Hi, our packing customers are still stacking heavy cartons and bundles by hand, and they can't find people for it. I'd like us to build a floor-standing, four-axis palletizing robot arm with a clamp gripper for cartons. It has to carry 300 kg, gripper included, out to 3,150 mm from its swing axis, and keep the load level all the way. Conveyors and pallets stand nearly all round it, so it needs at least 160° of swing to each side, and 100°/s with the full load at full reach. It should return to a spot within 1 mm.

The halls are dusty, so IP54. The tool flange is ISO 9409-1-160-6-M10, because customers bring their own tools. Our gripper takes cartons 540 mm long, 255 to 285 mm wide and up to 50 kg, runs on 6 bar air, and mustn't drop one if air or power fails. The base goes on a 1.4 m square plinth, and the floor there takes 2.3 t for the whole machine. The control cabinet already exists and draws at most 15 kW from three-phase 380 V. If an axis ever runs into its end stop at full speed with a full load, I want the robot working again the same day, with only cheap parts replaced.

We'd sell about 100 a year at around €55,000, so parts and labour should stay near €32,000. We're a jobbing foundry with a machine shop. We can't grind gear teeth, and we can't pay for dies or moulds at that volume.

# The design

## What 300 kg at 3,150 mm asks

The longest reach has the lower arm far forward and the forearm level. I take a shoulder 400 mm ahead of the swing axis, a 1,220 mm lower arm leaning 68°, a 1,400 mm forearm and a flange 220 mm ahead of the wrist: 400 + 1,131 + 1,400 + 220 = 3,151 mm.

- **Shoulder:** the payload alone makes 300 × 9.81 × 2.53 m = 7.4 kN m. With the arms it is about 16 kN m.
- **Elbow:** 300 × 9.81 × 1.4 m = 4.1 kN m from the payload, an estimated 6.2 kN m in all.
- **Wrist:** the load hangs 220 mm ahead of its pivot, 0.65 kN m.
- **Swing:** no weight to hold, but an estimated 12 kJ to stop at top speed.

## Layout

| Choice | Taken | Alternative, and why it loses |
|---|---|---|
| Keeping the load level | Two parallelograms of links | A fifth drive must hold 0.65 kN m, more than the flange drive's 0.49, and its weight hangs at full reach |
| Moving the forearm | Motor and reducer at the elbow | A drive at the shoulder needs a crank, a drive link and more pivots. The elbow drive costs the shoulder 140 kg × 9.81 × 1.13 m = 1.6 kN m |
| Holding the shoulder | Spring balancer | Without it, 16 kN m rests on a reducer rated for 7 |
| Swing stop | A stop that slides | A fixed 60 mm post with an 85 mm crush cup each side leaves ±156°, short of 160° |

## Keeping the wrist level

The rear link is as long as the lower arm, and the front rod as long as the forearm. A rocker on the elbow joins them. Its rear arm repeats the 650 mm offset from shoulder to bracket, and its 400 mm front arm repeats the wrist's horn, so the wrist stays level in every pose.

The front rod's lever is shortest with the forearm 15° up: 0.647 / (0.4 × sin 20°) = 4.7 kN from the payload. All four link ends use the same set of pivot parts: a 40 mm pin, a taper roller pair, a seal and a cap.

## The balancer

Two nested springs, 126 N/mm together, pull on a lug 245 mm from the shoulder. The force is 23 kN with the arm 3° forward. At full reach the rod has moved 181 mm, so it is 46 kN, and 46 × 0.244 m = 11 kN m. That leaves the drive about 5 kN m. Nearer in, the balancer helps less: with the lower arm some 20° forward and the forearm level, the drive holds its most, an estimated 7.0 kN m.

The pull acts 102 mm beside the middle of the shoulder reducer's bearings, 4.7 kN m at rest. To keep that lever short, the reducer reaches into the arm's hub.

## Drives

| Axis | Needs | Motor through its gears | Rated / peak used |
|---|---|---|---|
| Swing | Acceleration | 45 × 133 = 6.0 kN m | 4.6 / 11.5 kN m |
| Shoulder | 7.0 kN m held | 45 × 203.5 = 9.2 kN m | 7.0 / 17.5 kN m |
| Elbow | 6.2 kN m held | 9.2 kN m | 7.0 / 12.5 kN m |
| Flange | A 300 kg load 0.8 m square, 32 kg m² | 6.4 × 97.5 = 0.62 kN m | 0.49 / 1.2 kN m |

The reducers are bought cycloidal units whose own bearings carry each driven joint. The cost aim settles the sharing: one 7 kW motor type serves three axes, and one reducer size serves shoulder and elbow.

Swing and flange have hollow reducers with the motor beside the axis, so cables pass through the middle. That takes a pinion and a centre gear on each. We can't grind teeth, so the flanks stay as hobbed, with 0.3 mm of backlash on the swing stage. Behind the 37.3:1 reducer this is 0.3 / 125 / 37.3 × 3,150 = 0.2 mm at the tool.

## Running into the stops

Shoulder and swing meet mild steel cups that fold at an estimated 240 kN: 12 kJ / 240 kN = 50 mm. Each is held by one screw. The swing's 240 kN at 355 mm puts, by its moment alone, about 18 kN of shear on each of the eight M20 anchors. It also brakes the arm with 240 × 0.355 = 85 kN m, seven times the drive's peak, and that peak would already take the shoulder reducer's bearing to its limit. Before release the swing needs longer, softer cups of its own, sized by what the reducers' bearings stand in a shock; they take a longer trough in the base and some of the spare 20° of swing, or the turret's dog would slip off the sliding stop before they have folded. The model still has the shorter, stiffer cups and the shorter trough. The elbow has polyurethane buffers.

## Pieces, materials and processes

| Pieces | Material | Process, and what it asks |
|---|---|---|
| Base, turret, bracket, arms, wrist, rocker, links, balancer shell and end cap | Ductile iron | Sand cast, milled: 1.5° draft on most walls, 4 mm on most machined faces |
| Pivot pins, balancer rod | 42CrMo4 | Turned, ground |
| Tool flange, piston, rod eye | C45 | Turned or milled |
| Pinions, centre gears | 16MnCr5 | Hobbed, case hardened |
| Balancer springs | Spring steel | Coiled; peened and preset outside |
| Hand-hole covers, panel, lid, post | S235 | Laser cut flat, no bends |
| Swing stop; its cover | 42CrMo4; S355 | Sawn and milled; laser cut |
| Crush cups, bearing caps | S235 | Turned |
| Connector box | Aluminium A356 | Sand cast, milled |
| Gripper frame and jaws | Aluminium 6061-T6 | Laser cut, sawn or turned, then machined |
| Gaskets, grommets, jaw pads | NBR | Cut from sheet |

Patterns are the only large tooling, which suits 100 a year. The arms are hollow with 10 mm walls, to stay within the floor's limit. Near the elbow, the forearm sees about 10 MPa from the load at rest; the drives' peaks and fatigue at the hand holes are still to be added.

Bought: motors, reducers, bearings, seals, buffers, connectors, conduit fittings, cylinders, rails and valve.

## Clamping cartons

Two 63 mm cylinders pull one pair of jaws along rails with 3.15 kN. At an assumed friction of 0.4, two faces hold 2.5 kN against the 0.5 kN weight of 50 kg. A check valve traps the air, and the double-solenoid valve stays put without power. A pressure switch must close before the arm lifts.

## Cables and hoses

The harness enters a box behind the base and rises through a 78 mm tube, so the swing twists only loose cable in the base. A conduit climbs the lower arm to the forearm. The lines cross the wrist in a loop. Hose and tool cable then pass the flange's 29 mm tube.

## Assembly and service

1. Base, swing stop, reducer 1, turret and its motor.
2. Shoulder drive, lower arm and balancer bracket.
3. Forearm with its drive, then the wrist.
4. Balancer, closed in a guarded press and pinned with the arm 3° forward.
5. Rocker, links, harness, gripper.

The encoders' backup cell sits under its own lid, so it changes with the connectors plugged in. Setting pins restore each axis's zero.

## Check against the brief

| Target | Verdict |
|---|---|
| 300 kg at 3,150 mm | Reach met at 3,151 mm; carrying the load isn't shown. The shoulder's worst pose is nearer in, about 20° forward: there it holds all of its 7.0 kN m rating, with no lasting reserve. Before release the arms must get lighter, or the balancer stronger as far as the shoulder reducer's bearing allows |
| Level load | Met by geometry: links of 1,220 and 1,400 mm, as long as the arms |
| ±160° swing | Met as drawn, ±180°; how much of the spare 20° the softer cups take is to be worked out with them |
| 100°/s, full load and reach | Met, 120°/s: 300 × 2.09² × 3.15 = 4.1 kN, × 0.38 m = 1.6 kN m on the wrist bearing, of 1.76 allowed, with the load centred 310 mm under the tool face; a load that hangs lower must swing more slowly |
| Within 1 mm | To be tested |
| IP54 | To be tested; the balancer breathes through open holes, which need filters, and the arms' hollows hold no terminals |
| ISO flange | Met: six M10 on a 160 mm circle, a 100 mm pilot and a 10 mm dowel hole |
| Cartons 255 to 285 mm, 50 kg | Width met, 245 to 295 mm between pads; 540 mm length met, as the jaws span 522 mm and are open at the ends; grip to be tested |
| No drop on failure | To be tested for leakage: trapped air seeps away, so the holding time must be worked out, and a rod lock added if it is too short |
| 1.4 m plinth | Met, about 1.2 × 1.18 m with sockets |
| 2.3 t | To be weighed: specified at 2,000 kg, the estimated sum of the links as drawn, or about 2,250 kg with a full load |
| 380 V, 15 kW | To be tested: the motors total 23 kW but don't all pull at once, yet the swing alone would take 11.5 × 2.09 = 24 kW at peak torque and 120°/s. So the controller caps the drives' common draw from the mains at 14 kW. The brakes and signals take 24 V × 6 A = 0.14 kW, which leaves 0.86 kW for the cabinet itself. Fast swings gather speed more slowly and heavy lifts run slower |
| Same-day repair after a crash | Not met by the swing, whose stop overloads the shoulder reducer's bearing until the cups are softer. The shoulder's own stop puts nearly all of its 240 kN on that bearing too, and what it stands must be calculated. The rest is to be tested; behind the shoulder the cup uses 8 of 11 free mm, and the swing stop's cover is bent close to its yield, which the softer cups must relieve |
| €32,000 | Not costed, and must be before release; shared drives and pivots, sand casting and flat sheet serve it |
| No tooth grinding, no dies | Met: teeth stay as hobbed, and castings need only sand patterns |

The tightest spot is the shoulder reducer's bearing: it would carry an estimated 14.8 of 15 kN m if the swing braked at peak torque from top speed at full reach. That is too close for an estimate, on the bearing that alone holds up the arm. To keep one reducer size on two axes, the controller holds the swing to 9 kN m while the lower arm leans more than 30° forward. The balancer's 4.7 kN m stay, and the swing's 10.1 shrink: 4.7 + 10.1 × 9 / 11.5 = 12.6 kN m. If power fails, the motor's brake gives 72 × 133 = 9.6 kN m, and the bearing carries 13.1. At 30° the balancer pulls with only 28 kN, so there the full peak makes 28 × 0.102 + 10.1 = 13.0 kN m. Swings far out take longer: from top speed a full load needs 12 / 9 = 1.33 rad, or 76°, to stop, instead of 60°.

design.py (build123d, millimetres) builds the pieces and their assembly, and ends with product, the parts list, where each made piece names the folder of its shop programs. Its other words: bodies: what moves as one, the first standing still; joins: how the copies of a body hold; joints: a tree, each at 0 in the pose drawn; stops: copies that meet at the end of a range; loops: pins that close a linkage; couples: gears, screws, belts and cables; springs: their two ends; cables: drawn only; order: each copy with the way it comes from, and how far; show: about six seconds of the product at work; stands: false if it is held, hung or bolted down; mounted: what a wall, door or bench holds; yearly: how many are made in a year; spec: the ratings, loads, sizes and flows of such a product; drives: what moves each axis; tools: tool points with their payload; unit: two parts of one bought reducer or screw. Part 1 of 5:

FILE: design.py
"""Four-axis palletizing robot, 300 kg at 3,150 mm, with a side-clamp gripper."""

from functools import cache
from math import acos, atan2, copysign, cos, degrees, hypot, pi, radians, sin, tan
from typing import NamedTuple

from build123d import *


# ---------------------------------------------------------------- Ways to state a size
# "Out" is the distance from the forearm's middle plane toward the link side (-y).
# Links are drawn flat: x along the link, y across it, z out.

STOCK = 4  # on cast faces that are machined
DRAFT = 1.5
LEAD_IN = 0.8
BROKEN_EDGE, SEAL_LEAD_IN = (0.2, 0.2), (1, 4)  # depth and length: beside a narrow face that clamps, and where a lip rides up
BACKLASH = 0.06  # of the module, on each gear
PLAY = 0.03  # comes off a shaft that slips into a bored seat
TIGHT, SNUG = 0.025, 0.012  # n6 and k5, on the seat of an inner ring: of a roller bearing, and of a thin ball bearing
PILOT_PLAY = 0.1  # comes off a spigot that sets no gear mesh
PRESS = 0.07  # on pins, tubes and bushes that only their fit holds
CUP_PRESS = 0.05  # R7, on the seat of an outer ring that no cap holds
BUSH_OVER = 0.08  # E7, on the bore of a bush as sold; it closes to H7 as the bush is pressed in
SHIM = 1  # laminated, and peeled until the bearings have their setting
PITCH = {3: 0.5, 4: 0.7, 5: 0.8, 6: 1, 8: 1.25, 10: 1.5, 12: 1.75, 16: 2, 20: 2.5}
TAP_DRILL = {3: 2.5, 4: 3.3, 5: 4.2, 6: 5, 8: 6.8, 10: 8.5, 12: 10.2, 16: 14, 20: 17.5}
CLEARANCE = {3: 3.4, 4: 4.5, 5: 5.5, 6: 6.6, 8: 9, 10: 11, 12: 13.5, 16: 17.5, 20: 22}
HEAD = {3: 5.5, 4: 7, 5: 8.5, 6: 10, 8: 13, 10: 16, 12: 18, 16: 24, 20: 30}
KEY = {3: 2.5, 4: 3, 5: 4, 6: 5, 8: 6, 10: 8, 12: 10, 16: 14, 20: 17}
SPOT_FACE = {4: 8, 5: 10, 6: 11, 8: 15, 10: 18, 12: 22, 16: 28, 20: 33}


def up(x, y, z):
    return Plane((x, y, z), (1, 0, 0), (0, 0, 1))


def down(x, y, z):
    return Plane((x, y, z), (1, 0, 0), (0, 0, -1))


def near(x, z, out):
    return Plane((x, -out, z), (1, 0, 0), (0, -1, 0))


def far(x, z, out):
    return Plane((x, -out, z), (1, 0, 0), (0, 1, 0))


def behind(x, y=0, z=0):
    return Plane((x, y, z), (0, 1, 0), (1, 0, 0))


def ahead(x, y=0, z=0):
    return Plane((x, y, z), (0, 1, 0), (-1, 0, 0))


def flipped(plane):
    return Plane(plane.origin, plane.x_dir, -plane.z_dir)


def polar(length, angle, start=(0, 0)):
    return start[0] + length * cos(radians(angle)), start[1] + length * sin(radians(angle))


def circle(d, count, first=0):
    return tuple(polar(d / 2, first + 360 * k / count) for k in range(count))


def grid(w, h):
    return tuple((x, y) for x in sorted({-w / 2, w / 2}) for y in sorted({-h / 2, h / 2}))


CENTRE = ((0, 0),)


class Bore(NamedTuple):
    """A round cut from `stock` above a face to `depth` under it. With no depth it only faces."""
    at: Plane
    d: float
    depth: float = 0
    cored: float = 0  # what is open before the cut
    stock: float = STOCK
    fit: bool = False  # H7, with a lead-in
    spigot: float = 0  # what is left standing in the middle
    points: tuple = CENTRE
    lead_in: float = LEAD_IN


class Flat(NamedTuple):
    """A milled rectangle."""
    at: Plane
    w: float
    h: float
    stock: float = STOCK
    corner: float = 12


class Holes(NamedTuple):
    at: Plane
    points: tuple
    d: float
    depth: float
    thread: float = 0  # tapped so deep; d is then the thread's size
    reamed: bool = False
    fine: float = 0  # the pitch, if not coarse

    @property
    def drill(self):
        return self.d - self.fine if self.fine or not self.thread else TAP_DRILL[self.d]


class Screws(NamedTuple):
    """A set of screws whose heads bear on `at`, and whose threads begin `grip` under it."""
    at: Plane
    points: tuple
    d: int
    length: int
    grip: float
    standard: str = "ISO4762"

    @property
    def name(self):
        return f"{self.standard} M{self.d}x{self.length}"

    def on(self, plane):
        return self._replace(at=Plane(plane.location * self.at.location))

    def through(self, sunk=0):
        return Holes(self.at.offset(sunk), self.points, CLEARANCE[self.d], sunk + self.grip + STOCK + 1)

    def tapped(self, wall=0):
        """Blind, or right through a wall."""
        thread = round(max(self.length - self.grip, wall + 1) + 2 * PITCH[self.d])
        return Holes(self.at.offset(-self.grip), self.points, self.d, thread + round(3 * PITCH[self.d]), thread)

    def seats(self, sunk=STOCK):
        return Bore(self.at, SPOT_FACE[self.d], stock=sunk, points=self.points)

    def places(self, *frames):
        return [frame * self.at.location * Pos(*point) for frame in frames for point in self.points]


class Turned(NamedTuple):
    """A round piece along z from `start`: steps of (diameter, up to z), outside and inside."""
    start: float
    outside: tuple
    inside: tuple = ()
    edges: dict = {}  # by z, those that have not the usual lead-in

    @property
    def end(self):
        return self.outside[-1][1]


class Hub(NamedTuple):
    """In an outline, a circle that it wraps. A plain (x, y, r) is a corner, rounded by r."""
    x: float
    y: float
    r: float


class Stop(NamedTuple):
    """A buffer or crush cup whose face lies on the radius at `angle`. The cast lug that backs it stands anticlockwise of it (way 1) or clockwise (-1)."""
    angle: float
    way: int
    out: float
    length: float
    centre: tuple = (0, 0)

    def point(self, r, back):
        return polar(self.way * (self.length + back), self.angle + 90, polar(r, self.angle, self.centre))

    def lug(self, corners):
        return tuple((*self.point(*corner), 10) for corner in corners)[::self.way]

    @property
    def seat(self):
        lean = tan(radians(DRAFT))
        return Plane((*self.point(STOP_R, self.out * lean), self.out), (*polar(1, self.angle), 0), (*polar(-self.way, self.angle + 90), lean))


# ---------------------------------------------------------------- Axes and links
SHOULDER = (-400, 870)
LOWER_ARM, FOREARM = 1220, 1400
ROCKER_REAR, ROCKER_FRONT = polar(650, 31), polar(400, 145)  # the wrist horn equals the front arm
FLANGE_AHEAD = -220
SWING, LEAN, DIP = 20, 33, 63.5
SWING_RANGE, LEAN_RANGE, ELBOW_RANGE, FLANGE_RANGE = (-180, 180), (-42, 68), (-50, 70), (-360, 360)
PAYLOAD_KG = 300

ELBOW = polar(LOWER_ARM, 90 + LEAN, SHOULDER)
WRIST = polar(FOREARM, 180 + DIP, ELBOW)
EAR_PIVOT = (SHOULDER[0] + ROCKER_REAR[0], SHOULDER[1] + ROCKER_REAR[1])
ROD_PIVOT = (ELBOW[0] + ROCKER_FRONT[0], ELBOW[1] + ROCKER_FRONT[1])

SHOULDER_OUT, ELBOW_OUT = 168, 92  # the output faces of reducers 2 and 3
HORN_OUT, ROCKER_OUT = 170, 235  # both links run between these faces
PIVOT_GAP = 5
LINK_OUT = (HORN_OUT + ROCKER_OUT) / 2
BALANCER_OUT = 190

# ---------------------------------------------------------------- End stops, zeros and lifting points
# At each stop a cast dog squeezes a buffer or a crush cup squarely against a cast lug; the screw only keeps it in place.
OVERRUN = 2  # degrees from the end of a range to its stop; behind the shoulder only the 0.7 that the dog's draft leaves, since the ear stands 3 degrees on
ELEVATION = 15  # of the forearm above level, at most: the front rod would meet the wrist at 21
BUFFER, BUFFER_SCREW = (60, 32), Screws(up(0, 0, 6), CENTRE, 8, 20, 6)  # diameter, length; with the brake it takes the elbow's 0.9 kJ
# Swing and shoulder run into mild steel cups, which fold at 240 kN for 55 mm and are renewed after a crash. With 300 kg at top speed
# the swing (12 kJ) folds 50 mm, the shoulder 20 mm in front (4.7 kJ) and 8 of the 11 mm that are free behind (1.9 kJ). A drive's peak torque leaves them whole.
CRUSH_CUP = Turned(0, ((50, 85),), ((0, BUFFER_SCREW.grip), (40, 85)))
CUP_LUG = ((190, 0), (296, 0), (296, 24), (150, 110))
STOP_R, STOP_OUT, DOG_WIDTH, LUG_TOP = 258, 52, 64, 34  # the lug ends so far beyond the buffer's middle
STOP_LUG, STOP_POST, POST_FOOT = ((190, 0), (298, 0), (298, 45), (140, 120)), ((220, 0), (298, 0), (298, 55), (220, 70)), ((190, -6), (304, -6), (304, 62), (140, 120))
SHOULDER_DOG, ELBOW_DOG, ROCKER_DOG = (-12, 30), (182, 203), (33, 50)  # from angle, to angle
ROCKER_STOP_OUT = 140
SHOULDER_STOPS = (Stop(90 + LEAN_RANGE[1] + OVERRUN + SHOULDER_DOG[1], 1, STOP_OUT, CRUSH_CUP.end, SHOULDER),
                  Stop(90 + LEAN_RANGE[0] + SHOULDER_DOG[0], -1, STOP_OUT, CRUSH_CUP.end, SHOULDER))
ELBOW_STOPS = (Stop(ELBOW_DOG[0] - 90 + ELBOW_RANGE[0] - OVERRUN, -1, STOP_OUT, BUFFER[1]), Stop(ELBOW_DOG[1] - 90 + ELBOW_RANGE[1] + OVERRUN, 1, STOP_OUT, BUFFER[1]))
ELEVATION_STOP = Stop(ROCKER_DOG[1] + 180 + ELEVATION + OVERRUN, 1, ROCKER_STOP_OUT, BUFFER[1])  # meets the rocker, which stays level
# Axis 1 turns a full circle, so its stop slides in a trough, and the turret's dog drags it to either end.
# The cups stand close under the nose; a long rail on the slider's outer side runs under the cover, and keeps it from tipping.
SWING_DOG_R, SWING_DOG_WIDTH, SWING_DOG_Z = 355, 60, (418, 480)
SLIDER, SLIDER_NOSE, SLIDER_RAIL, SLIDER_PLAY = (100, 120, 62), (48, 60, 38), 28, 1.5
SLIDER_MIDDLE, SLIDER_CUPS = 10, (-5, 36)  # outward of the nose's middle; the same for the cups, and their height
SLIDER_TRAVEL = round((SWING_DOG_WIDTH + SLIDER_NOSE[1]) / 2 + SWING_DOG_R * sin(radians(OVERRUN)))
TROUGH_FLOOR, TROUGH = up(346, 0, 349), ((112, 130), (80, 222), (-59, 222))  # one half, from the outside
TROUGH_TOP = TROUGH_FLOOR.offset(SLIDER[2] + SLIDER_PLAY)
TROUGH_COVER, TROUGH_COVER_SEAT = (80, 230, 20), Plane(TROUGH_TOP.location * Pos(68, 0))
TROUGH_SCREWS = Screws(up(0, 0, TROUGH_COVER[2]), tuple((14, 44 * k) for k in range(-2, 3)), 16, 50, TROUGH_COVER[2])
SLIDER_ENDS = tuple(Plane((SLIDER_CUPS[0], side * SLIDER_NOSE[1] / 2, SLIDER_CUPS[1]), (1, 0, 0), (0, side, 0)) for side in (1, -1))
LIMIT_HOLES = tuple(polar(TROUGH_FLOOR.origin.X, side * angle) for side in (1, -1) for angle in (60, 72, 108, 120))  # M16, for blocks that narrow the swing to suit a cell
ZERO_PIN = 8  # each axis is set to its zero by a pin through two reamed holes
EYE_BOLT, BASE_EYE_BOLT = 12, 20  # DIN 580: for one casting, and for the whole robot


# ---------------------------------------------------------------- Drives
class Reducer(NamedTuple):
    """A two-stage cycloidal unit. z runs from the output face toward the motor."""
    name: str
    ratio: float
    grams: tuple  # case, carrier, a disc, a crankshaft, a main bearing, input gear with its bearing
    flange_d: float
    flange: tuple  # from z, to z
    spigot_d: float
    carrier_d: float
    length: float
    nose: float  # the carrier stands so far out of the case
    race: float  # section of the main bearings
    hub_d: float  # of the input gear
    gear_d: float
    gear_w: float
    case_screws: Screws
    carrier_screws: Screws

    @property
    def hold_face(self):
        return self.length - self.gear_w - 4

    @property
    def discs(self):
        return self.nose + 1.5 * self.race + 1, self.hold_face - self.race

    @property
    def input_race(self):
        """Section of the ball bearing in a hollow unit's carrier, in which the input gear runs."""
        return self.race - 3

    @property
    def crank_circle(self):
        return (self.carrier_d + self.hub_d) / 2

    @property
    def crank_d(self):
        return round((self.carrier_d - self.hub_d) / 8)


class Motor(NamedTuple):
    """An AC servo motor. z runs from the flange face to the encoder."""
    name: str
    kg: float
    square: float
    spigot_d: float
    spigot: float
    shaft_d: float
    shaft: float
    key: tuple  # width, top from the axis
    stator_d: float
    rotor_d: float
    stack: tuple  # from z, to z
    brake_end: float
    length: float
    o_ring: float
    screws: Screws
    end_screw: Screws

    @property
    def shoulder(self):
        """Gears seat here, clear of the end shield."""
        return -self.spigot - 2


class SpurStage(NamedTuple):
    """Pinion and centre gear ahead of a hollow reducer, on the reducer's z."""
    module: float
    pinion: int
    wheel: int
    seat: float
    width: float
    pilot_d: float
    bore: float
    screws: Screws
    bearing: tuple  # bore, outside, width: on the wheel's hub, in the roof of the gear room
    bearing_z: float
    hub: tuple  # its bore, and the shoulder under the bearing

    @property
    def centres(self):
        return self.module * (self.pinion + self.wheel) / 2


ECCENTRIC, SPIGOT_LENGTH, CARRIER_PILOT = 1.5, 18, 6
O_RING_CORD, O_RING_GROOVE = 3, (4, 2.4)
END_WASHER, KEY_CLEAR = 6, 0.3
REDUCER_1 = Reducer("hollow cycloidal reducer RV-500C, 37.3:1", 37.3, (48400, 53800, 14500, 2180, 2300, 4260), 570, (17, 57), 520, 400, 120, 12, 18, 128, 150, 20,
                    Screws(up(0, 0, 144), circle(545, 24, 217.5)[:20], 12, 110, 87), Screws(down(0, 0, -34), circle(350, 12, 15), 16, 60, 34))
REDUCER_2 = REDUCER_3 = Reducer("cycloidal reducer RV-700N, 203.5:1", 203.5, (23200, 31400, 15200, 2250, 1650, 990), 395, (45, 75), 350, 280, 160, 14, 18, 56, 56, 20,
                                Screws(down(0, 0, 45), circle(372, 24), 12, 50, 30), Screws(down(0, 0, -34), circle(240, 18), 16, 60, 34))
REDUCER_4 = Reducer("hollow cycloidal reducer RV-50C, 32.5:1", 32.5, (4700, 3730, 1170, 140, 260, 430), 222, (15, 35), 182, 140, 77, 7, 10, 50, 64, 12,
                    Screws(down(0, 0, 15), circle(204, 8, 22.5), 8, 35, 20), Screws(down(0, 0, -22), circle(122, 12, 15), 8, 35, 22))
MAIN_MOTOR = Motor("AC servo motor 7 kW 400 V, 45 N m up to half speed, 3000 rpm, with shaft seal, 24 V brake 72 N m, thermistor and absolute encoder", 44,
                   180, 114.3, 3, 35, 79, (10, 20.5), 156, 100, (50, 230), 330, 375, 124,
                   Screws(up(0, 0, 20), circle(200, 4, 45), 12, 40, 20), Screws(down(0, 0, -86), CENTRE, 8, 25, 7, "ISO10642"))
WRIST_MOTOR = Motor("AC servo motor 2 kW 400 V, 6.4 N m up to two thirds speed, 4500 rpm, with shaft seal, 24 V brake 12 N m, thermistor and absolute encoder", 10,
                    130, 110, 6, 22, 55, (6, 13.5), 112, 62, (35, 115), 185, 220, 116,
                    Screws(up(0, 0, 12), circle(145, 4, 45), 8, 25, 12), Screws(down(0, 0, -62), CENTRE, 6, 20, 7, "ISO10642"))
SPUR_1 = SpurStage(2.5, 28, 100, 130, 25, 100, 94, Screws(up(0, 0, 155), circle(134, 6), 8, 40, 25), (110, 140, 16), 166, (100, 118))  # 61822
SPUR_4 = SpurStage(1.5, 30, 90, 81, 14, 42, 38, Screws(up(0, 0, 95), circle(53, 6), 5, 25, 14), (75, 95, 10), 103, (64, 81))  # 61815
GEAR_FLOAT, GEAR_RELIEF = 0.2, 2  # over that bearing: to the shoulder of its outer ring, and to the seal
MOTOR_GAP = 45  # from the end of reducer 2 or 3 to its motor's flange: the motor's screw holes end 5 short of the grease
OUTPUT_1, OUTPUT_4 = up(0, 0, 358), up(FLANGE_AHEAD, 0, -160)
OUTPUT_2, OUTPUT_3 = far(*SHOULDER, SHOULDER_OUT), down(0, 0, ELBOW_OUT)
MOTOR_SEAT_1 = up(0, SPUR_1.centres, 566)
MOTOR_SEAT_2 = OUTPUT_2.offset(REDUCER_2.length + MOTOR_GAP)
MOTOR_SEAT_3 = OUTPUT_3.offset(REDUCER_3.length + MOTOR_GAP)
MOTOR_SEAT_4 = up(FLANGE_AHEAD - SPUR_4.centres, 0, -25)
GREASE_PLUG, GREASE_PITCH, GREASE_WAY = 10, 1, 6  # nipples and drains are M10 x 1
DRAINS = {REDUCER_1.name: polar(79, 90), REDUCER_4.name: polar(38, 30)}  # through the carriers of the upright axes, under their discs
TUBE_SEAL_1, TUBE_SEAL_4 = (90, 110, 12), (35, 47, 7)  # bore, outside, width
GEAR_ROOF_1, GEAR_ROOF_4 = flipped(OUTPUT_1.offset(SPUR_1.bearing_z)), flipped(OUTPUT_4.offset(SPUR_4.bearing_z))
# The tube seals sit with their backs on these faces, and their lips toward the grease.
SEAL_BACK_1, SEAL_BACK_4 = GEAR_ROOF_1.offset(-SPUR_1.bearing[2] - GEAR_RELIEF - TUBE_SEAL_1[2]), GEAR_ROOF_4.offset(-SPUR_4.bearing[2] - GEAR_RELIEF - TUBE_SEAL_4[2])
CABLE_TUBE_1 = Turned(-22, ((90 + PRESS, 0), (90, 200)), ((78, 200),), {200: SEAL_LEAD_IN})
CABLE_TUBE_4 = Turned(-18, ((35.05, 0), (35, 131)), ((29, 131),), {131: SEAL_LEAD_IN})


# ---------------------------------------------------------------- Pivots, inside
class Pivot(NamedTuple):
    """An overhung pin with a matched pair of taper roller bearings. z runs from the face that carries the pin."""
    name: str
    bearing: tuple  # bore, outside, width
    seal: tuple
    abutment_d: float  # of what bears on the cones, clear of their cages
    cup_inset: float  # the cups end so far inside the cones, on each side
    cup_abutment_d: float  # the bore of what bears on them
    cap_d: float
    spigot: float
    screw: Screws
    cap_screws: Screws

    @property
    def bearing_end(self):
        return PIVOT_SPACER + self.bearing[2]

    @property
    def cup_end(self):
        return self.bearing_end - self.cup_inset


PIVOT_SPACER, PIN_HEAD, CAP = 17, 6, 9
PULLER_PITCH = 1.5
# A link pin's screw is drawn to 200 N m: its 80 kN press the tempered spacer and the pin's head on the cones with 320 MPa.
LINK_PIVOT = Pivot("taper roller bearing pair 32008 X/DF, 40x68x38", (40, 68, 38), (50, 62, 7), 46, 0, 60, 102, 24,
                   Screws(up(0, 0, 44), CENTRE, 16, 90, 69), Screws(up(0, 0, 69), circle(86, 4, 45), 5, 20, CAP, "ISO10642"))
ROCKER_PIVOT = Pivot("taper roller bearing pair 32014 X/DB, 70x110x58, 46 over the cups", (70, 110, 58), (85, 100, 9), 85, 6, 105, 150, 39,  # back to back, since the links pull beside it
                     Screws(up(0, 0, 59), CENTRE, 20, 130, 99), Screws(up(0, 0, 89), circle(132, 6), 5, 20, CAP, "ISO10642"))
EYE_R = 55
AXLE_BEARING, AXLE_SEAL = (60, 95, 23), (72, 95, 10)  # 32012 X, at the wrist
SPHERICAL_BEARING, TRUNNION_SEAL = (50, 90, 23), (60, 90, 10)  # 22210 E, at the trunnions: it follows the ears as they bend, and doesn't spread them
TIP_HALF, LUG_INSIDE, LUG_R = 100, 105, 65
WRIST_BEARING_OUT = 140
WRIST_BEARING_END = WRIST_BEARING_OUT + AXLE_BEARING[2]
WRIST_SHIM, TRUNNION_SHIM = (84, 94.5), (50.5, 58)  # bore, outside
TIP_BORE = 64  # the pin slips in, and its shoulders lie between the two spacers
WRIST_PIN = Turned(-167, ((AXLE_BEARING[0] + TIGHT, 0.2 - TIP_HALF), (TIP_BORE - 0.05, TIP_HALF - 0.2), (AXLE_BEARING[0] + TIGHT, 167)))
WRIST_PIN_PULLERS = [Holes(end, CENTRE, 12, 25, 20) for end in (up(0, 0, WRIST_PIN.end), down(0, 0, WRIST_PIN.start))]
WRIST_PIN_SCREWS = Screws(Plane((FOREARM, WRIST_PIN.outside[1][0] / 2 + 25, 0), (0, 0, 1), (0, 1, 0)), grid(124, 0), 10, 25, 0, "ISO4026")
WRIST_SPACER = Turned(TIP_HALF, ((AXLE_SEAL[0], WRIST_BEARING_OUT),), ((60.1, WRIST_BEARING_OUT),))
CAP_PLAY = 0.8  # round a cap's spigot: its countersunk screws centre it
WRIST_CAP = Turned(WRIST_BEARING_END + SHIM, ((AXLE_BEARING[1] - CAP_PLAY, HORN_OUT), (126, HORN_OUT + CAP)), ((WRIST_SHIM[0], 169),))
WRIST_CAP_SCREWS = Screws(up(0, 0, HORN_OUT + CAP), circle(110, 4, 45), 5, 20, CAP, "ISO10642")
TOOLING_HOLE, TOOLING_SINK = 6.6, 22  # for the screws that hold a casting on the machine's plate

# ---------------------------------------------------------------- Base
BASE_HEIGHT, FOOT, BASE_WALL, BASE_ROOF = 345, 30, 10, 23  # foot, wall and roof
BASE_TOP = ((520, 200), (320, 235), (170, 440), (-170, 440), (-320, 200))  # one half, from the rear
BASE_BOTTOM = ((620, 260), (470, 315), (290, 520), (-290, 520), (-400, 300))
FOOT_HALF = ((640, 290), (510, 360), (330, 590), (-330, 590), (-470, 320))
ANCHORS = tuple((x, y * side) for side in (1, -1) for x, y in ((440, 397), (260, 553), (-260, 553), (-420, 335)))  # for M20
BASE_NECK_D = 590
REAR_SLOPE = degrees(atan2(BASE_BOTTOM[0][0] - BASE_TOP[0][0], BASE_HEIGHT - FOOT))
REAR_FACE = Plane(((BASE_BOTTOM[0][0] + BASE_TOP[0][0]) / 2, 0, (BASE_HEIGHT + FOOT) / 2), (0, 1, 0), (cos(radians(REAR_SLOPE)), 0, sin(radians(REAR_SLOPE))))
BOX_SEAT = Plane(REAR_FACE.location * Pos(0, 10))
BOX, BOX_WALL, BOX_WINDOW = (360, 146, 110), 10, (164, 116, 16, -30)  # wall, window and all on the panel
SHEET = 4
BOX_SCREWS, BOX_EAR = Screws(up(0, 0, 10), grid(280, 182), 8, 20, 10), 36
GASKET, GASKET_GAP = 2, 1.6
BOX_GLANDS = {line: (BOX_WINDOW[3] + 40 * (column - 1.5), 38 * (1 - row)) for row, lines in enumerate((
    ("power 1", "earth", "encoder 1", "encoder 3"), ("power 4", "power 3", "tool"), ("air", "power 2", "encoder 2", "encoder 4"))) for column, line in enumerate(lines)}
PANEL = up(0, 0, BOX[2] + GASKET_GAP + SHEET)
PANEL_SCREWS = Screws(PANEL, grid(318, 135) + grid(106, 135), 5, 16, SHEET + GASKET_GAP, "ISO7380")
SOCKETS, SOCKET_CUTOUT = ((-70, 0), (10, 0)), (35, 86)  # Han 16 B bulkhead housings, 57 wide over their levers
SOCKET_SCREWS = Screws(up(0, 0, 5), grid(32, 103), 4, 10, 5)
BRAKE_BUTTONS, BUTTON_HOLE = tuple((x - 137, y + 16) for x, y in grid(36, 36)), 12
AIR_INLET, AIR_HOLE = (-125, -38), 16
BOARD, BOARD_CENTRE, STANDOFF = (80, 100, 1.6), (108, 0), 12
# The board hangs under a lid of its own, so that cell and fuse come out with the sockets left plugged
LID, LID_WINDOW, LID_FACE = (122, 122), (BOARD[0] + 6, BOARD[1] + 6), up(*BOARD_CENTRE, PANEL.origin.Z + GASKET_GAP + SHEET)
LID_SCREWS = Screws(LID_FACE, grid(104, 84), 5, 12, SHEET + GASKET_GAP, "ISO7380")
BOARD_PLUGS = {"cabinet": (-32, 0), "brakes": (0, 42), "buttons": (0, -42)}
CELL_PLACE, CELL_HOLES, CELL_HOLE_D = (28.5, 0), ((-6, -23.24), (6, 23.24)), 2.64  # Keystone 2460 holder for an AA cell
BOARD_SEAT = down(*BOARD_CENTRE, LID_FACE.origin.Z - STANDOFF)
BOARD_SCREWS = Screws(up(0, 0, BOARD[2]), grid(70, 90), 3, 6, BOARD[2])
ZERO_BLOCK, ZERO_SEAT, ZERO_HEIGHT = (50, 100, 100), Plane((0, 386, BASE_HEIGHT - 2), (0, 1, 0), (0, 0, 1)), 90
ZERO_SCREWS, ZERO_DOWELS = Screws(up(10, 0, 22), grid(0, 32), 8, 35, 22), ((0, -38), (0, 38))
BASE_EYES = tuple((x, y * side) for side in (1, -1) for x, y in ((370, 470), (-368, 428)))
NAME_PLATE = 1.5  # thick
RATING_PLATE, RATING_PLACE = (98, 64), (0.55, 240)  # the share of the way along its facet, and the height
RATING_SCREWS = Screws(up(0, 0, NAME_PLATE), grid(86, 52), 4, 8, NAME_PLATE, "ISO7380")

# ---------------------------------------------------------------- Turret and its bracket
RING_R, RING_TOP, DOME_R, DECK = 315, 505, 250, 545
RING_FACE = down(0, 0, OUTPUT_1.origin.Z + REDUCER_1.flange[1])
CHEEK_OUT, CHEEK_BACK, MOTOR_PAD_END = 80, -100, 258
RING_FLAT, CHEEK_FLAT = RING_R - 4, SHOULDER[1] + 216  # the casting stands on these while it is milled
CHEEK = ((-128, 470, 20), (-128, 935, 20), (-181, 925, 8), Hub(*SHOULDER, 222), (*polar(228, 214, SHOULDER), 12), (-668, 729, 17), (-661, 699, 17), (-480, 625, 300), (-285, 470, 20))
CHEEK_RIB, CHEEK_RIBS = (36, 420, 16), ((-210, 690), (-152, 690))  # width, height, corner; their middles
MOTOR_WELL, MOTOR_WELL_R = OUTPUT_2.offset(REDUCER_2.length + 32), 196  # its floor, in the far side of the cheek
# The cheek is cored from its far side
CHEEK_POCKET = ((-312, 513, 14), (-256, 513, 10), (-256, 558, 8), (-146, 558, 16), (-146, 890, 12), (-183, 890, 12), (-190, 780, 100), (-290, 668, 150),
                (-435, 646, 150), (-535, 694, 150), (-566, 722, 8), (-600, 700, 8), (-480, 644, 100))
BRACKET_SIDE = ((-105, DECK - 6, 10), (238, DECK - 6, 10), (342, 726, 400), (412, 875, 30), (335, 938, 30), (331, 1045, 70), (270, 1146, 200),
                Hub(*EAR_PIVOT, EYE_R), (106, 1145, 80), (176, 1010, 200), (166, 862, 130), (0, 760, 400), (-130, 635, 40))
EAR_INSIDE, EAR_THICK, EAR_TIP_OUT, BRACKET_PARTING = 195, 40, 300, 245  # the ears stand so far to each side of the balancer
CRANK_Z, SOLE, FAR_EAR_FROM, FAR_EAR_TOP, SOLE_FROM = (1075, 1140), 32, 112, 955, 108  # sole and far ear
BRACKET_SCREWS = Screws(up(0, 0, DECK + 30), ((-75, -140), (-55, -205), (135, -175), (195, -110), (155, -35), (215, -35)), 16, 55, 30)
BRACKET_DOWELS, DOWEL = ((0, -200), (185, -70)), (10, 24)
EAR_PADS, EAR_PAD = (((239, 726), 100), ((249, 993), 32)), 3  # place and diameter; height

# ---------------------------------------------------------------- Lower arm
ARM_BACK, ARM_FACE, HEAD_FACE, ARM_WALL = 96, 290, 226, 10
LUG = polar(245, -93)  # where the balancer pulls
SHANK = (Hub(0, 0, 205), (-98, -190, 40), Hub(*LUG, 62), (125, -132, 260), (620, -96, 1000), (880, -126, 40), (1060, 15, 150), (1072, 177, 40), (560, 158, 3000))
HEAD_OUTLINE = ((760, -108, 30), (950, -120, 500), Hub(LOWER_ARM, 0, 176), (760, 152, 30))
SHANK_ROOM = ((185, -117, 30), (620, -86, 1000), (872, -114, 30), (1048, 21, 140), (1060, 165, 30), (560, 148, 3000), (110, 185, 20), (190, 60, 150))
HEAD_ROOM = ((830, -96, 20), (955, -107, 100), (1100, -138, 16), (1040, 0, 170), (1100, 153, 16), (830, 136, 20))
ARM_FLANGE = 36
SHOULDER_RECESS, ELBOW_RECESS = (168, 58, SHOULDER_OUT + ARM_FLANGE), (148, 62, ELBOW_OUT + ARM_FLANGE)  # outer radius, radius of the middle boss, floor
SHOULDER_BOSS, SHOULDER_STEP = 45, (152, 24)  # heights in the recess: of the middle boss, and of the ring outside this radius
ARM_JACKS = Holes(up(0, 0, SHOULDER_RECESS[2]), circle(170, 2, 90), 10, 35, 31)  # plugged threads, to press the arm off its pilot
HUB_RELIEF, HUB_SOCKET, HUB_WALL = (204, SHOULDER_OUT - 29), 181, 32  # radius and floor round the reducer's flange and screws; radius round its nose
FORK_SLOT, FORK_WIDTH = (Hub(*LUG, 54), (-150, -205, 10), (-150, -340, 10), (150, -340, 10), (150, -270, 10)), 66
WINDOW = (130, 64, 8)  # core windows in the far walls
COVER = (160, 100)
COVER_SCREWS = Screws(up(0, 0, SHEET), grid(140, 80), 5, 12, SHEET, "ISO7380")
ARM_WINDOWS = (down(420, 25, ARM_BACK - 2), down(760, 25, ARM_BACK - 2))
DOG_RIB = (24, 70)  # across the hollow, behind the elbow's dog
ARM_HOLDERS = (up(258, 22, ARM_FACE - 1), up(867, 12, ARM_FACE - 1))

# ---------------------------------------------------------------- Forearm
FOREARM_HALF, FOREARM_WALL, ELBOW_RING_R = 80, 10, 215
ELBOW_DOME, ELBOW_DOME_D = down(0, 0, -88), 376
FOREARM_OUTLINE = (Hub(0, 0, ELBOW_RING_R), (950, -122, 3000), Hub(FOREARM, 0, 62), (1250, 20, 300), (800, 0, 4000), (330, 18, 420))
FOREARM_ROOM = ((180, -185, 15), (950, -111, 3000), (1320, -63, 15), (1320, 22, 15), (1250, 9, 300), (800, -11, 4000), (326, 7, 380), (198, 103, 10), (228, -45, 200))
FOREARM_WINDOWS = (Plane(down(430, -76, -FOREARM_HALF - 2).location * Rot(0, 0, -2)), Plane(down(1060, -48, -FOREARM_HALF - 2).location * Rot(0, 0, -5)))
# The harness is made on a bench, with its plugs. They pass the covers' holes one by one, and split fittings close round the cables
GLAND_THREAD, ENTRY_HOLE, ENTRY_FLANGE, ENTRY_HEIGHT = 20, 48, 66, 24
CONDUIT_INLET, INLET_ENTRY, OUTLET_ENTRY = up(35, 0, SHEET), up(-35, 0, SHEET), up(0, 0, SHEET)
INLET_LANES = dict(zip(("power 3", "earth 3", "encoder 3"), zip(circle(24, 3, 180), (14, 6, 8))))  # place and diameter
OUTLET_LANES = dict(zip(("power 4", "air", "tool", "earth 4", "encoder 4"), zip(circle(28, 5, 180), (10, 8, 6, 6, 8))))
INLET_SCREWS = Screws(up(0, 0, 6), grid(52, 52), 4, 12, 6, "ISO7380")
FOREARM_PLATE, FOREARM_PLATE_SEAT = (272, 94), Plane(Pos(682, -74, FOREARM_HALF) * Rot(0, 0, 2.5))
FOREARM_PLATE_SCREWS = RATING_SCREWS._replace(points=grid(256, 66))

# ---------------------------------------------------------------- Rocker and links
ROCKER_FACE, ROCKER_WEB = 300, 15
ROCKER_OUTLINE = (Hub(0, 0, 94), (140, 72, 250), Hub(*ROCKER_REAR, 53), (230, 264, 900), (-130, 262, 900), Hub(*ROCKER_FRONT, 53), (-136, 76, 160))
ROCKER_POCKETS = (((-275, 190, 10), (-96, 78, 40), (0, 105, 100), (45, 100, 10), (105, 244, 10), (-255, 246, 10)),
                  ((285, 166, 10), (492, 275, 10), (478, 336, 10), (255, 256, 10)))  # in the back
REAR_LINK_OUTLINE = (Hub(0, 0, EYE_R - 2), (330, -135, 1400), (670, -174, 1100), Hub(LOWER_ARM, 0, EYE_R - 2), (1110, 4, 250), (670, -78, 1000), (330, -36, 1300), (110, 10, 300))
REAR_LINK_PANELS = (((125, -62, 22), (333, -114, 900), (590, -142, 22), (595, -87, 22), (327, -57, 900), (135, -15, 22)),
                    ((725, -138, 21), (1090, -62, 19), (1082, -20, 19), (716, -86, 21)))
ROD_HALF, LINK_THICK = 38, 46
ROD_OUTLINE = (Hub(0, 0, EYE_R - 2), (150, -ROD_HALF - 4, 400), (FOREARM - 110, -ROD_HALF + 4, 200), Hub(FOREARM, 0, EYE_R - 2), (FOREARM - 110, ROD_HALF - 4, 200), (150, ROD_HALF + 4, 400))
ROD_CHANNEL = ((90, -27, 20), (FOREARM - 90, -20, 18), (FOREARM - 90, 20, 18), (90, 27, 20))  # in the back

# ---------------------------------------------------------------- Wrist
BOWL = ((-402, -166, 112), (-15, -166, 52), (-15, 166, 52), (-402, 166, 112))
BOWL_BOTTOM, BOWL_RIM, BOWL_TOP, BOWL_WALL = -88, 22, 150, 10
HORN = (Hub(0, 0, 58), (-135, 192, 500), Hub(*ROCKER_FRONT, 46), (-350, 120, 300), (-335, -40, 50))
HORN_WINDOW = ((-292, 30, 50), (-48, 30, 10), (-165, 140, 350), (-300, 200, 22))
FAR_RIB = (Hub(0, 0, 58), (-110, 26, 150), (-260, 26, 16), (-260, -36, 16))
HORN_BACK = 138
GEAR_DOME = -31  # over the wrist's centre gear
TOOL_FACE = -35  # on reducer 4's z
TOOL_FLANGE = Turned(TOOL_FACE, ((200, 5),), ((100, -27), (29, CABLE_TUBE_4.start), (35, 0), (REDUCER_4.carrier_d, 5)))  # ISO 9409-1-160-6-M10
TOOL_DOWEL = ((80, 0),)

# ---------------------------------------------------------------- Balancer: x along it from the trunnions, to the rear
TRUNNION = (300, SHOULDER[1])
LUG_PLACE = polar(hypot(*LUG), 90 + LEAN + degrees(atan2(LUG[1], LUG[0])), SHOULDER)
EYE_AHEAD = -hypot(TRUNNION[0] - LUG_PLACE[0], TRUNNION[1] - LUG_PLACE[1])
BALANCER_TILT = degrees(atan2(TRUNNION[1] - LUG_PLACE[1], TRUNNION[0] - LUG_PLACE[0]))
SHELL_R, SHELL_BORE_R, SHELL_FLANGE_R = 152, 142, 168
SHELL_FRONT, SHELL_REAR, END_CAP, CAP_SPIGOT = -337, 476, 33, (284, 5)
SHELL_BOSS, SHELL_BAND = 188, (3, 34)  # the band round the rear end: height, width
LIFTING_BOSS, LIFTING_FLAT = (195, SHELL_R + 25), SHELL_FLANGE_R - 2  # it hangs level between eye bolts in a boss and in the end cap's rim
END_CAP_SCREWS = Screws(ahead(SHELL_FRONT - 20), circle(308, 12, 15), 10, 40, 20)
# The rod's tail runs on a bar that is pressed deep into the rear cover; the weight of piston and springs bends it with 40 MPa at full reach
GUIDE_BUSH, ROD_BUSH, GUIDE_D = (35, 39, 30), (60, 70, 50), 34.95
GUIDE_BAR = Turned(-299, ((GUIDE_D, 1),))
REAR_COVER = Turned(-44, ((70, -16), (90 - PLAY, 0), (140, CAP)), ((GUIDE_D - 0.04, GUIDE_BAR.end),))
REAR_COVER_SEAT = behind(SHELL_REAR - 4)
REAR_COVER_SCREWS = Screws(up(0, 0, CAP), circle(118, 4, 45), 6, 20, CAP, "ISO10642")
GUIDE_BAR_SCREW = Screws(up(0, 0, CAP), CENTRE, 8, 25, CAP - GUIDE_BAR.end, "ISO10642")
EYE_NECK, EYE_WIDTH, EYE_BEARING = 66, 46, (40, 68, 38)
# Each spring is centred at both ends by a spigot that is higher than its wire, and the slender inner one runs on a sleeve
OUTER_SPIGOT, OUTER_STEP, INNER_STEP, GUIDE_NOSE, SPRING_GUIDE = 202, 34, 25, 6, (140, 110, 445)  # the sleeve's outside, bore and length
PISTON_REAR, PISTON_RIM, PISTON_DISH = 904, 24, (170, 30)  # from the eye's centre; thickness; diameter and depth
PISTON_SEATS, ROD_END = (PISTON_REAR - PISTON_RIM - OUTER_STEP, PISTON_REAR - PISTON_RIM), PISTON_REAR - PISTON_DISH[1]
EYE_THREAD, PISTON_THREAD, ROD_PITCH = 36, 52, 2
PISTON = Turned(PISTON_SEATS[0] - 14, ((SPRING_GUIDE[1] - 0.6, PISTON_SEATS[0]), (OUTER_SPIGOT, PISTON_SEATS[1]), (268, PISTON_REAR)), ((PISTON_THREAD, ROD_END), (PISTON_DISH[0], PISTON_REAR)))
SPRING_GUIDE_SCREWS = Screws(up(0, 0, ROD_END), circle(125, 4, 45), 6, 50, ROD_END - PISTON_SEATS[0], "ISO10642")
PISTON_PIN_HOLES = Holes(up(0, 0, ROD_END), circle(140, 2), 12, 16)
LOCK_NUT, ROD_SHOULDER = (55, 14), 86  # across flats, thick: it is drawn against the eye once that stands square
BALANCER_ROD = Turned(36, ((EYE_THREAD, ROD_SHOULDER - 4), (EYE_THREAD - 3, ROD_SHOULDER), (59.95, PISTON.start), (PISTON_THREAD - 3, PISTON.start + 4), (PISTON_THREAD, ROD_END)),
                      ((0, ROD_END - 256), (GUIDE_BUSH[0] + 2, ROD_END - GUIDE_BUSH[2]), (GUIDE_BUSH[1], ROD_END)), {ROD_END - GUIDE_BUSH[2]: BROKEN_EDGE})
ROD_TOMMY = Holes(behind(30, 0, ROD_END - 247), CENTRE, 12, 61)  # to tighten its threads; it also vents the bore
SPRING_SEAT = SHELL_FRONT + CAP_SPIGOT[1]
BUSH_FACE, INNER_SEAT, CAP_NOSE = SPRING_SEAT + 24, SPRING_SEAT + OUTER_STEP, SPRING_SEAT + OUTER_STEP + INNER_STEP
# Together 126 N/mm: 23 kN at the dead centre, 3 degrees forward, and 46 kN or 11 kN m at full reach; the wires work between 300 and 600 MPa.
OUTER_SPRING = dict(wire=33, outer=270, active_coils=11, free_length=950, fitted_length=EYE_AHEAD + PISTON_SEATS[1] - SPRING_SEAT, hand="right")
INNER_SPRING = dict(wire=24, outer=192, active_coils=15, free_length=860, fitted_length=EYE_AHEAD + PISTON_SEATS[0] - INNER_SEAT, hand="left")
# The three bearings have C3 clearance and are pressed in by their outer rings, on the bench; their pins slip in by hand.
TRUNNION_BEARING, TRUNNION_SEAT = 154, EAR_INSIDE + EAR_THICK - 11
TRUNNION_PIN = Turned(TRUNNION_BEARING + 1, ((SPHERICAL_BEARING[0] - PLAY, TRUNNION_BEARING + SPHERICAL_BEARING[2] + SHIM), (TRUNNION_SEAL[0] - PLAY, TRUNNION_SEAT), (114, TRUNNION_SEAT + 11)))
TRUNNION_SCREWS = Screws(up(0, 0, TRUNNION_PIN.end), circle(92, 6), 8, 25, 11, "ISO10642")
EYE_PIN = Turned(ARM_BACK + 6, ((EYE_BEARING[0] - PLAY, BALANCER_OUT + EYE_BEARING[2] / 2), (56 - PLAY, ARM_FACE - 2), (88, ARM_FACE - 2 + CAP)))
EYE_BACK = BALANCER_OUT - EYE_BEARING[2] / 2  # of the inner ring; the eye's lip centres the spacer behind it until the pin is in
EYE_SPACER = Turned(BALANCER_OUT - FORK_WIDTH / 2 + 0.1, ((59, EYE_BACK - 2), (48, EYE_BACK)), ((EYE_BEARING[0] + 0.1, EYE_BACK),))  # faced to suit the cast fork
EYE_PIN_SCREWS = Screws(up(0, 0, EYE_PIN.end), circle(71, 4), 6, 20, CAP, "ISO10642")
# Grease reaches these bearings through their pins; the nipple's thread takes the puller too
TRUNNION_HOLES, EYE_PIN_HOLES = ([Holes(up(0, 0, pin.end), CENTRE, GREASE_PLUG, 50, 16, fine=GREASE_PITCH), Holes(up(0, 0, pin.end - 50), CENTRE, GREASE_WAY, pin.end - 50 - z)]
                                 for pin, z in ((TRUNNION_PIN, TRUNNION_PIN.start - 1), (EYE_PIN, BALANCER_OUT - 3)))
EYE_PIN_HOLES.append(Holes(behind(EYE_BEARING[0] / 2 + 1, 0, BALANCER_OUT), CENTRE, 3, EYE_BEARING[0] / 2))
# The eye is pinned or freed with the lower arm at the dead centre, while three screws in these holes lift the piston off the rear wall
VENT_CIRCLE = 220
JACK_HOLES = Holes(behind(SHELL_REAR + 1), circle(VENT_CIRCLE, 3), 12, 32, 28)

# ---------------------------------------------------------------- Conduit
CONDUIT_D, HOLDER_HEIGHT = 42, 38
HOLDER_SCREWS = Screws(up(0, 0, 10), grid(0, 76), 6, 20, 10)
POST_SEAT = near(25, 715, BALANCER_OUT + EAR_INSIDE + EAR_THICK + EAR_PAD)
POST = ((-15, -160), (15, -160), (15, -12), (62, -12), (62, 12), (-15, 12))
POST_THICK = 6
POST_SCREWS = Screws(up(24, 0, POST_THICK), grid(48, 0), 6, 20, POST_THICK)
POST_HOLDER = up(0, -97, POST_THICK)
POST_HOLDER_SCREWS = HOLDER_SCREWS._replace(length=16).on(POST_HOLDER)
RING_SEAT = Plane((-180, 278, 272), (0, 0, 1), (0, 1, 0))  # on top of the rocker
RING_HEIGHT = 62

# ---------------------------------------------------------------- Harness and earth
GROMMET, GROMMET_GRIP, GROMMET_PRESS = 6, 0.6, 1.5  # each of two plies: its thickness, what a hole is under its cable, and what the rim is over its seat
GROMMET_SLIT = 0.6  # closes as the rim is pressed
EARTH_D, LUG_THICK, EARTH_WASHER = 6, 1, (6.4, 11, 0.7)
HARNESS_SEAT = up(0, 0, MOTOR_SEAT_1.origin.Z)
HARNESS_LANES = {"conduit": ((14, 6), CONDUIT_D), "power 1": ((-12, 27), 14), "power 2": ((-26, 11), 14), "encoder 1": ((-27, -5), 8), "encoder 2": ((-17, -14), 8), "earth": ((-5, -26), EARTH_D)}
HARNESS_RING = Turned(0, ((136, 15),), ((108, 2 * GROMMET - 2), (88, 15)))
HARNESS_SCREWS = Screws(up(0, 0, HARNESS_RING.end), circle(122, 4, 45), 5, 25, HARNESS_RING.end)
EARTH_SCREW, EARTH_FACE, LUG_BARREL = Screws(up(0, 0, LUG_THICK + EARTH_WASHER[2]), CENTRE, 6, 12, LUG_THICK + EARTH_WASHER[2]), 25, (9, 16)  # barrel: from the screw, high
BASE_EARTHS = tuple(down(115, y, BASE_HEIGHT - 21) for y in (-48, -16, 16, 48))
TURRET_EARTH = up(-60, -60, HARNESS_SEAT.origin.Z)
FOREARM_EARTH = Plane(MOTOR_SEAT_3.location * Pos(104, 40))
WRIST_EARTH = up(-165, 155, BOWL_RIM + 1)
# The lines cross the wrist pivot in a loop, from the forearm's gland to one on a bracket that stands amid the forearm's sweep.
# That one grips the leads of motor 4, and only guides the hose and the tool cable, which twist with the flange
CABLE_BRACKET_FACE, CABLE_BRACKET_PAD = near(0, 0, -HORN_OUT - POST_THICK), (76, 36)
CABLE_BRACKET = ((-146, -20, 8), (-74, -20, 8), (-74, 70, 66), (24, 70, 60), (71, 42, 8), (108, 107, 8), (36, 149, 20), (-90, 104, 60), (-146, 20, 30))
CABLE_BRACKET_SCREWS = Screws(down(-110, -4, 0), grid(44, 0), 6, 20, POST_THICK)
WRIST_ENTRY = Plane(Rot(0, 0, 60) * down(110, 0, 0).location)
WRIST_LANES = {line: ((x, -y), d + 2 * (line in ("air", "tool"))) for line, ((x, y), d) in OUTLET_LANES.items()}
LOOP_OUT = -290  # where the loop begins to turn

# ---------------------------------------------------------------- Gripper: z from the tool face, x across the jaws
ADAPTER_HEIGHT, TOP_PLATE = 70, (-150, 172, 520, 20)  # from x, to x, length, thickness
PLATE_UNDERSIDE = -ADAPTER_HEIGHT - TOP_PLATE[3]
ADAPTER = Turned(-ADAPTER_HEIGHT - 6, ((100 - PILOT_PLAY, -ADAPTER_HEIGHT), (190, 0), (100 - PILOT_PLAY, 6)), ((70, 6),))
TOOL_SCREWS = Screws(down(0, 0, PLATE_UNDERSIDE), circle(160, 6, 30), 10, 110, -PLATE_UNDERSIDE)
JAW_GAP, JAW_TRAVEL = 140, 25  # from the middle to each plate
JAW, JAW_PAD, JAW_MIDDLE = (240, 325, 15), (220, 220, 5), (141, -262)  # width, height, thickness; y and z of a plate's middle
BEAM_BOTTOM, FIXED_BEAM, MOVING_BEAM, BEAM_CLEAR = PLATE_UNDERSIDE - 80, 30, 80, 12
JAW_TAB, JAW_CORNER, PAD_DROP = (114, 35), 8, -45
JAW_STRIP, STRIP_SEAT = (110, 26, 4), up(0, 110, JAW[2])
JAW_SCREWS = Screws(up(0, 150, JAW[2]), grid(86, 0), 8, 30, JAW[2], "ISO10642")
STRIP_SCREWS = Screws(STRIP_SEAT.offset(JAW_STRIP[2]), JAW_SCREWS.points, 8, 35, JAW[2] + JAW_STRIP[2], "ISO7380")
BEAM_SCREWS = Screws(up(FIXED_BEAM / 2 - JAW_GAP, 0, -ADAPTER_HEIGHT), tuple((0, y) for y in (-200, -85, 0, 85, 200)), 10, 40, TOP_PLATE[3])
CYLINDER_Y, CYLINDER_Z, CYLINDER = 141, PLATE_UNDERSIDE - 41, (77, 99, 63, 50)  # square, length, bore, stroke
CYLINDER_END, CYLINDER_PISTON = 23, 12
SQUEEZE = CYLINDER[3] - JAW_TRAVEL  # the stroke that is left when the pads touch the carton
CYLINDER_SCREWS = Screws(down(0, 0, -20), grid(56.5, 56.5), 8, 35, 20)  # ISO 21287
ROD_SCREW = Screws(up(0, 0, 2 * JAW_GAP - FIXED_BEAM - 22), CENTRE, 10, 70, MOVING_BEAM - 22)
RAIL_Y, RAIL, RAIL_MIDDLE = 226, (160, 23, 22), 92  # HGR25
CARRIAGE, CARRIAGE_SHUT = (104.6, 48, 40), 1  # HGH25HA, for 310 N m of pitch each
RAIL_SCREWS = Screws(up(0, 0, 13), grid(120, 0) + CENTRE, 6, 25, 13)
CARRIAGE_SCREWS = Screws(up(CARRIAGE_SHUT, 0, 73), grid(50, 35), 6, 40, 33)
HOSE_HOLE, HOSE_HOLE_D = (20, -125), 44
HOSE_LANES = (*((lane, 4) for lane in grid(10, 0)), *((lane, 6) for lane in grid(26, 16)))  # place and diameter
LINE_EXIT, LINE_EXIT_D = Plane((*polar(ADAPTER.outside[1][0] / 2, -60), -45), (0, 0, 1), (*polar(1, -60), 0)), 25  # hose and plug come out through the adapter's side
VALVE, VALVE_SEAT = (110, 28, 36), up(HOSE_HOLE[0], -190, -ADAPTER_HEIGHT)
VALVE_SCREWS = Screws(up(0, 0, VALVE[2]), grid(36, 0), 4, 45, VALVE[2])
CHECK_VALVE_PORT, SWITCH_PORT = (Holes(face, CENTRE, 9.728, 9, 8, fine=0.907) for face in (Plane((42, VALVE[1] / 2, 16), (1, 0, 0), (0, 1, 0)), up(-38, 0, VALVE[2])))  # ISO 228 G1/8
VALVE_FITTING = 34  # high
JUNCTION, JUNCTION_SEAT, JUNCTION_PORTS = (30, 100, 24), up(135, -207, -ADAPTER_HEIGHT), (35, 21, 7, -7, -21, -35)
JUNCTION_SCREWS = Screws(up(0, 0, JUNCTION[2]), grid(0, 86), 4, 35, JUNCTION[2])

JAW_SWITCHES = (CYLINDER_END + CYLINDER_PISTON / 2, CYLINDER_END + CYLINDER_PISTON / 2 + CYLINDER[3])  # along the two barrels: shut on nothing, and open
CARTON, CARTON_TOP = (2 * (JAW_GAP - JAW_PAD[2]), 540, 258), BEAM_BOTTOM - 12

# ---------------------------------------------------------------- Where each link stands
ON_TURRET = Location()
ON_BASE = Rot(0, 0, -SWING)
ON_ARM = near(*SHOULDER, 0).location * Rot(0, 0, 90 + LEAN)
ON_FOREARM = near(*ELBOW, 0).location * Rot(0, 0, 180 + DIP)
ON_ROCKER = near(*ELBOW, 0).location
ON_REAR_LINK = near(*EAR_PIVOT, 0).location * Rot(0, 0, 90 + LEAN)
ON_ROD = near(*ROD_PIVOT, 0).location * Rot(0, 0, 180 + DIP)
ON_WRIST = Pos(WRIST[0], 0, WRIST[1])
ON_BALANCER = near(*TRUNNION, BALANCER_OUT).location * Rot(0, 0, BALANCER_TILT)
ON_FLANGE = ON_WRIST * OUTPUT_4.location * Rot(0, 0, -SWING)
ON_GRIPPER = ON_FLANGE * Pos(0, 0, TOOL_FACE)
ON_BOX = ON_BASE * BOX_SEAT.location


# ================================================================ Features
def normals(circles):
    """The outward direction of each straight that joins one circle of an outline to the next."""
    return [atan2(b[1] - a[1], b[0] - a[0]) - acos((a[2] - b[2]) / hypot(b[0] - a[0], b[1] - a[1])) for a, b in zip(circles, [*circles[1:], circles[0]])]


def outline(nodes, inset=0, z=0):
    """A closed wire of arcs and tangents, anticlockwise round hubs and rounded corners."""
    ways = normals([node if isinstance(node, Hub) else (*node[:2], 0) for node in nodes])
    arcs = []
    for k, node in enumerate(nodes):
        x, y, r = node
        sweep = (ways[k] - ways[k - 1]) % (2 * pi)
        if not isinstance(node, Hub):
            sweep -= 2 * pi * (sweep > pi)
            r = copysign(r, sweep)
            x, y = polar(-r / cos(sweep / 2), degrees(ways[k - 1] + sweep / 2), (x, y))
        arcs.append([(*polar(r - inset, degrees(ways[k - 1] + sweep * part), (x, y)), z) for part in (0, 0.5, 1)])
    return Wire([edge for before, arc in zip([arcs[-1], *arcs], arcs) for edge in (Edge.make_line(before[2], arc[0]), Edge.make_three_point_arc(*arc))])


def oblong(w, h, r, x=0, y=0):
    return tuple((x + i * w / 2, y + j * h / 2, r) for i, j in ((-1, -1), (1, -1), (1, 1), (-1, 1)))


def both_halves(half, r):
    return tuple((x, y, r) for x, y in half) + tuple((x, -y, r) for x, y in half[::-1])


def slab(nodes, z0, z1, parting, rounds=(0, 0), draft=DRAFT, at=Plane.XY):
    """A cast body: the outline at the parting, drawn in toward z0 and z1, where its edges are rounded."""
    body = Solid.make_loft([outline(nodes, abs(z - parting) * tan(radians(draft)), z) for z in sorted({z0, parting, z1})], ruled=True)
    for end, r in zip((0, -1), rounds):
        if r:
            body = body.fillet(r, body.faces().sort_by(Axis.Z)[end].edges())
    return body.moved(at.location)


def prism(nodes, z0, z1, at=Plane.XY):
    return Solid.extrude(Face(outline(nodes, z=z0)), (0, 0, z1 - z0)).moved(at.location)


def spun(points, at=Plane.XY):
    """A body of revolution about the plane's z, through (radius, z) or (radius, z, corner radius)."""
    section = Face(Wire.make_polygon([(p[0], 0, p[1]) for p in points]))
    for r, z, corner in (p for p in points if len(p) == 3):
        section = section.fillet_2d(corner, [section.vertices().sort_by_distance((r, 0, z))[0]])
    return Solid.revolve(section, 360, Axis.Z).moved(at.location)


def boss(at, d, root, top=STOCK, crown=0):
    """A drafted round pad, d across at its top, that starts `root` under the face."""
    return spun([(0, -root), (d / 2 + (root + top) * tan(radians(2 * DRAFT)), -root), (d / 2, top - crown), (0, top)], at)


def pad(at, w, h, root):
    return slab(oblong(w, h, 14), -root, STOCK, -root, draft=10, at=at)


def rod(at, d, z0, z1):
    return Solid.make_cylinder(d / 2, z1 - z0, at.offset(z0))


def dog(angles, root, tip, centre=(0, 0)):
    """A cast arc of the stops' circle, whose ends lie on radii."""
    inner, outer, draft = STOP_R - DOG_WIDTH / 2, STOP_R + DOG_WIDTH / 2, (root - tip) * tan(radians(DRAFT))
    ring = spun([(inner, root), (inner + draft, tip, 4), (outer - draft, tip, 4), (outer, root)], Plane((*centre, 0), (*polar(1, angles[0] - 90), 0), (0, 0, 1)))
    return ring & slab(((*centre, 10), *((*polar(2 * STOP_R, angle, centre), 10) for angle in angles)), tip - 1, root + 1, root + 1)


def drill_point(d):
    return d / 2 / tan(radians(59))


def machine(*cuts):
    """Takes bores, flats and holes out of the part that is being built."""
    for cut in cuts:
        if isinstance(cut, Flat):
            add(prism(oblong(cut.w, cut.h, cut.corner), 0, cut.stock + 1, cut.at), mode=Mode.SUBTRACT)
            continue
        r = cut.d / 2
        if isinstance(cut, Holes):
            core = cut.drill / 2
            wall = [(r, 0), (r, -cut.thread), (core, -cut.thread)] if cut.thread else [(r, 0)]
            section = [(0, 0), *wall, (core, -cut.depth), (0, -cut.depth - drill_point(2 * core))]
        else:
            top = cut.stock + 1
            wall = [(r + cut.lead_in, top), (r + cut.lead_in, 0), (r, -cut.lead_in)] if cut.fit and cut.lead_in else [(r, top)]
            section = [(cut.spigot / 2, top), *wall, (r, -cut.depth), (cut.spigot / 2, -cut.depth)]
        tool = spun(section)
        add([tool.moved(cut.at.location * Pos(*point)) for point in cut.points], mode=Mode.SUBTRACT)


def sink_d(d):
    return round(2.24 * d + 0.1, 1)  # ISO 10642


def countersink(screws):
    with Locations(*screws.places(Location())):
        CounterSinkHole(CLEARANCE[screws.d] / 2, sink_d(screws.d) / 2, screws.grip + 1, 90)


def stepped(piece, steps, side):
    """(radius, z) along turned steps, with a lead-in on every edge that stands out. side: 1 outside, -1 inside."""
    points, start = [], piece.start
    for k, (d, end) in enumerate(steps):
        for z, neighbour, way in ((start, k - 1, 1), (end, k + 1, -1)):
            depth, length = piece.edges.get(z, (LEAD_IN, LEAD_IN))
            rise = side * (d - steps[neighbour][0]) / 2 if 0 <= neighbour < len(steps) else depth
            edge = min(rise, depth) if d else 0
            points += [(d / 2 - side * edge, z), (d / 2, z + way * length)][::way] if edge > 0 else [(d / 2, z)]
        start = end
    return [p for p, before in zip(points, [None, *points]) if not before or hypot(p[0] - before[0], p[1] - before[1]) > 1e-6]


def turn(piece):
    """Adds a turned body to the part that is being built."""
    inside = piece.inside if piece.inside and piece.inside[-1][1] == piece.end else (*piece.inside, (0, piece.end))
    with BuildSketch(Plane.XZ) as section:
        Polygon(*stepped(piece, piece.outside, 1), *stepped(piece, inside, -1)[::-1], align=None)
    revolve(section.sketch, Axis.Z)


def gear_outline(module, teeth):
    """Involute teeth of 20 degrees, one on +x."""
    # No machine grinds teeth, so the flanks stay as hobbed after case hardening, with backlash for their distortion
    pitch_r, pressure = module * teeth / 2, radians(20)
    base_r, root_r, tip_r = pitch_r * cos(pressure), pitch_r - 1.25 * module, pitch_r + 1.1 * module

    def half(r):
        roll = acos(min(base_r / r, 1))
        return degrees((pi / 2 - BACKLASH) / teeth + tan(pressure) - pressure - tan(roll) + roll)

    radii, edges = (root_r, pitch_r - 0.6 * module, pitch_r, pitch_r + module / 2, tip_r), []
    for k in range(teeth):
        rising = [polar(r, 360 * k / teeth - half(r)) for r in radii]
        falling = [polar(r, 360 * k / teeth + half(r)) for r in radii[::-1]]
        edges += [Edge.make_spline([Vector(p) for p in rising]), Edge.make_line(rising[-1], falling[0]),
                  Edge.make_spline([Vector(p) for p in falling]), Edge.make_line(falling[-1], polar(root_r, 360 * (k + 1) / teeth - half(root_r)))]
    return Face(Wire(edges))
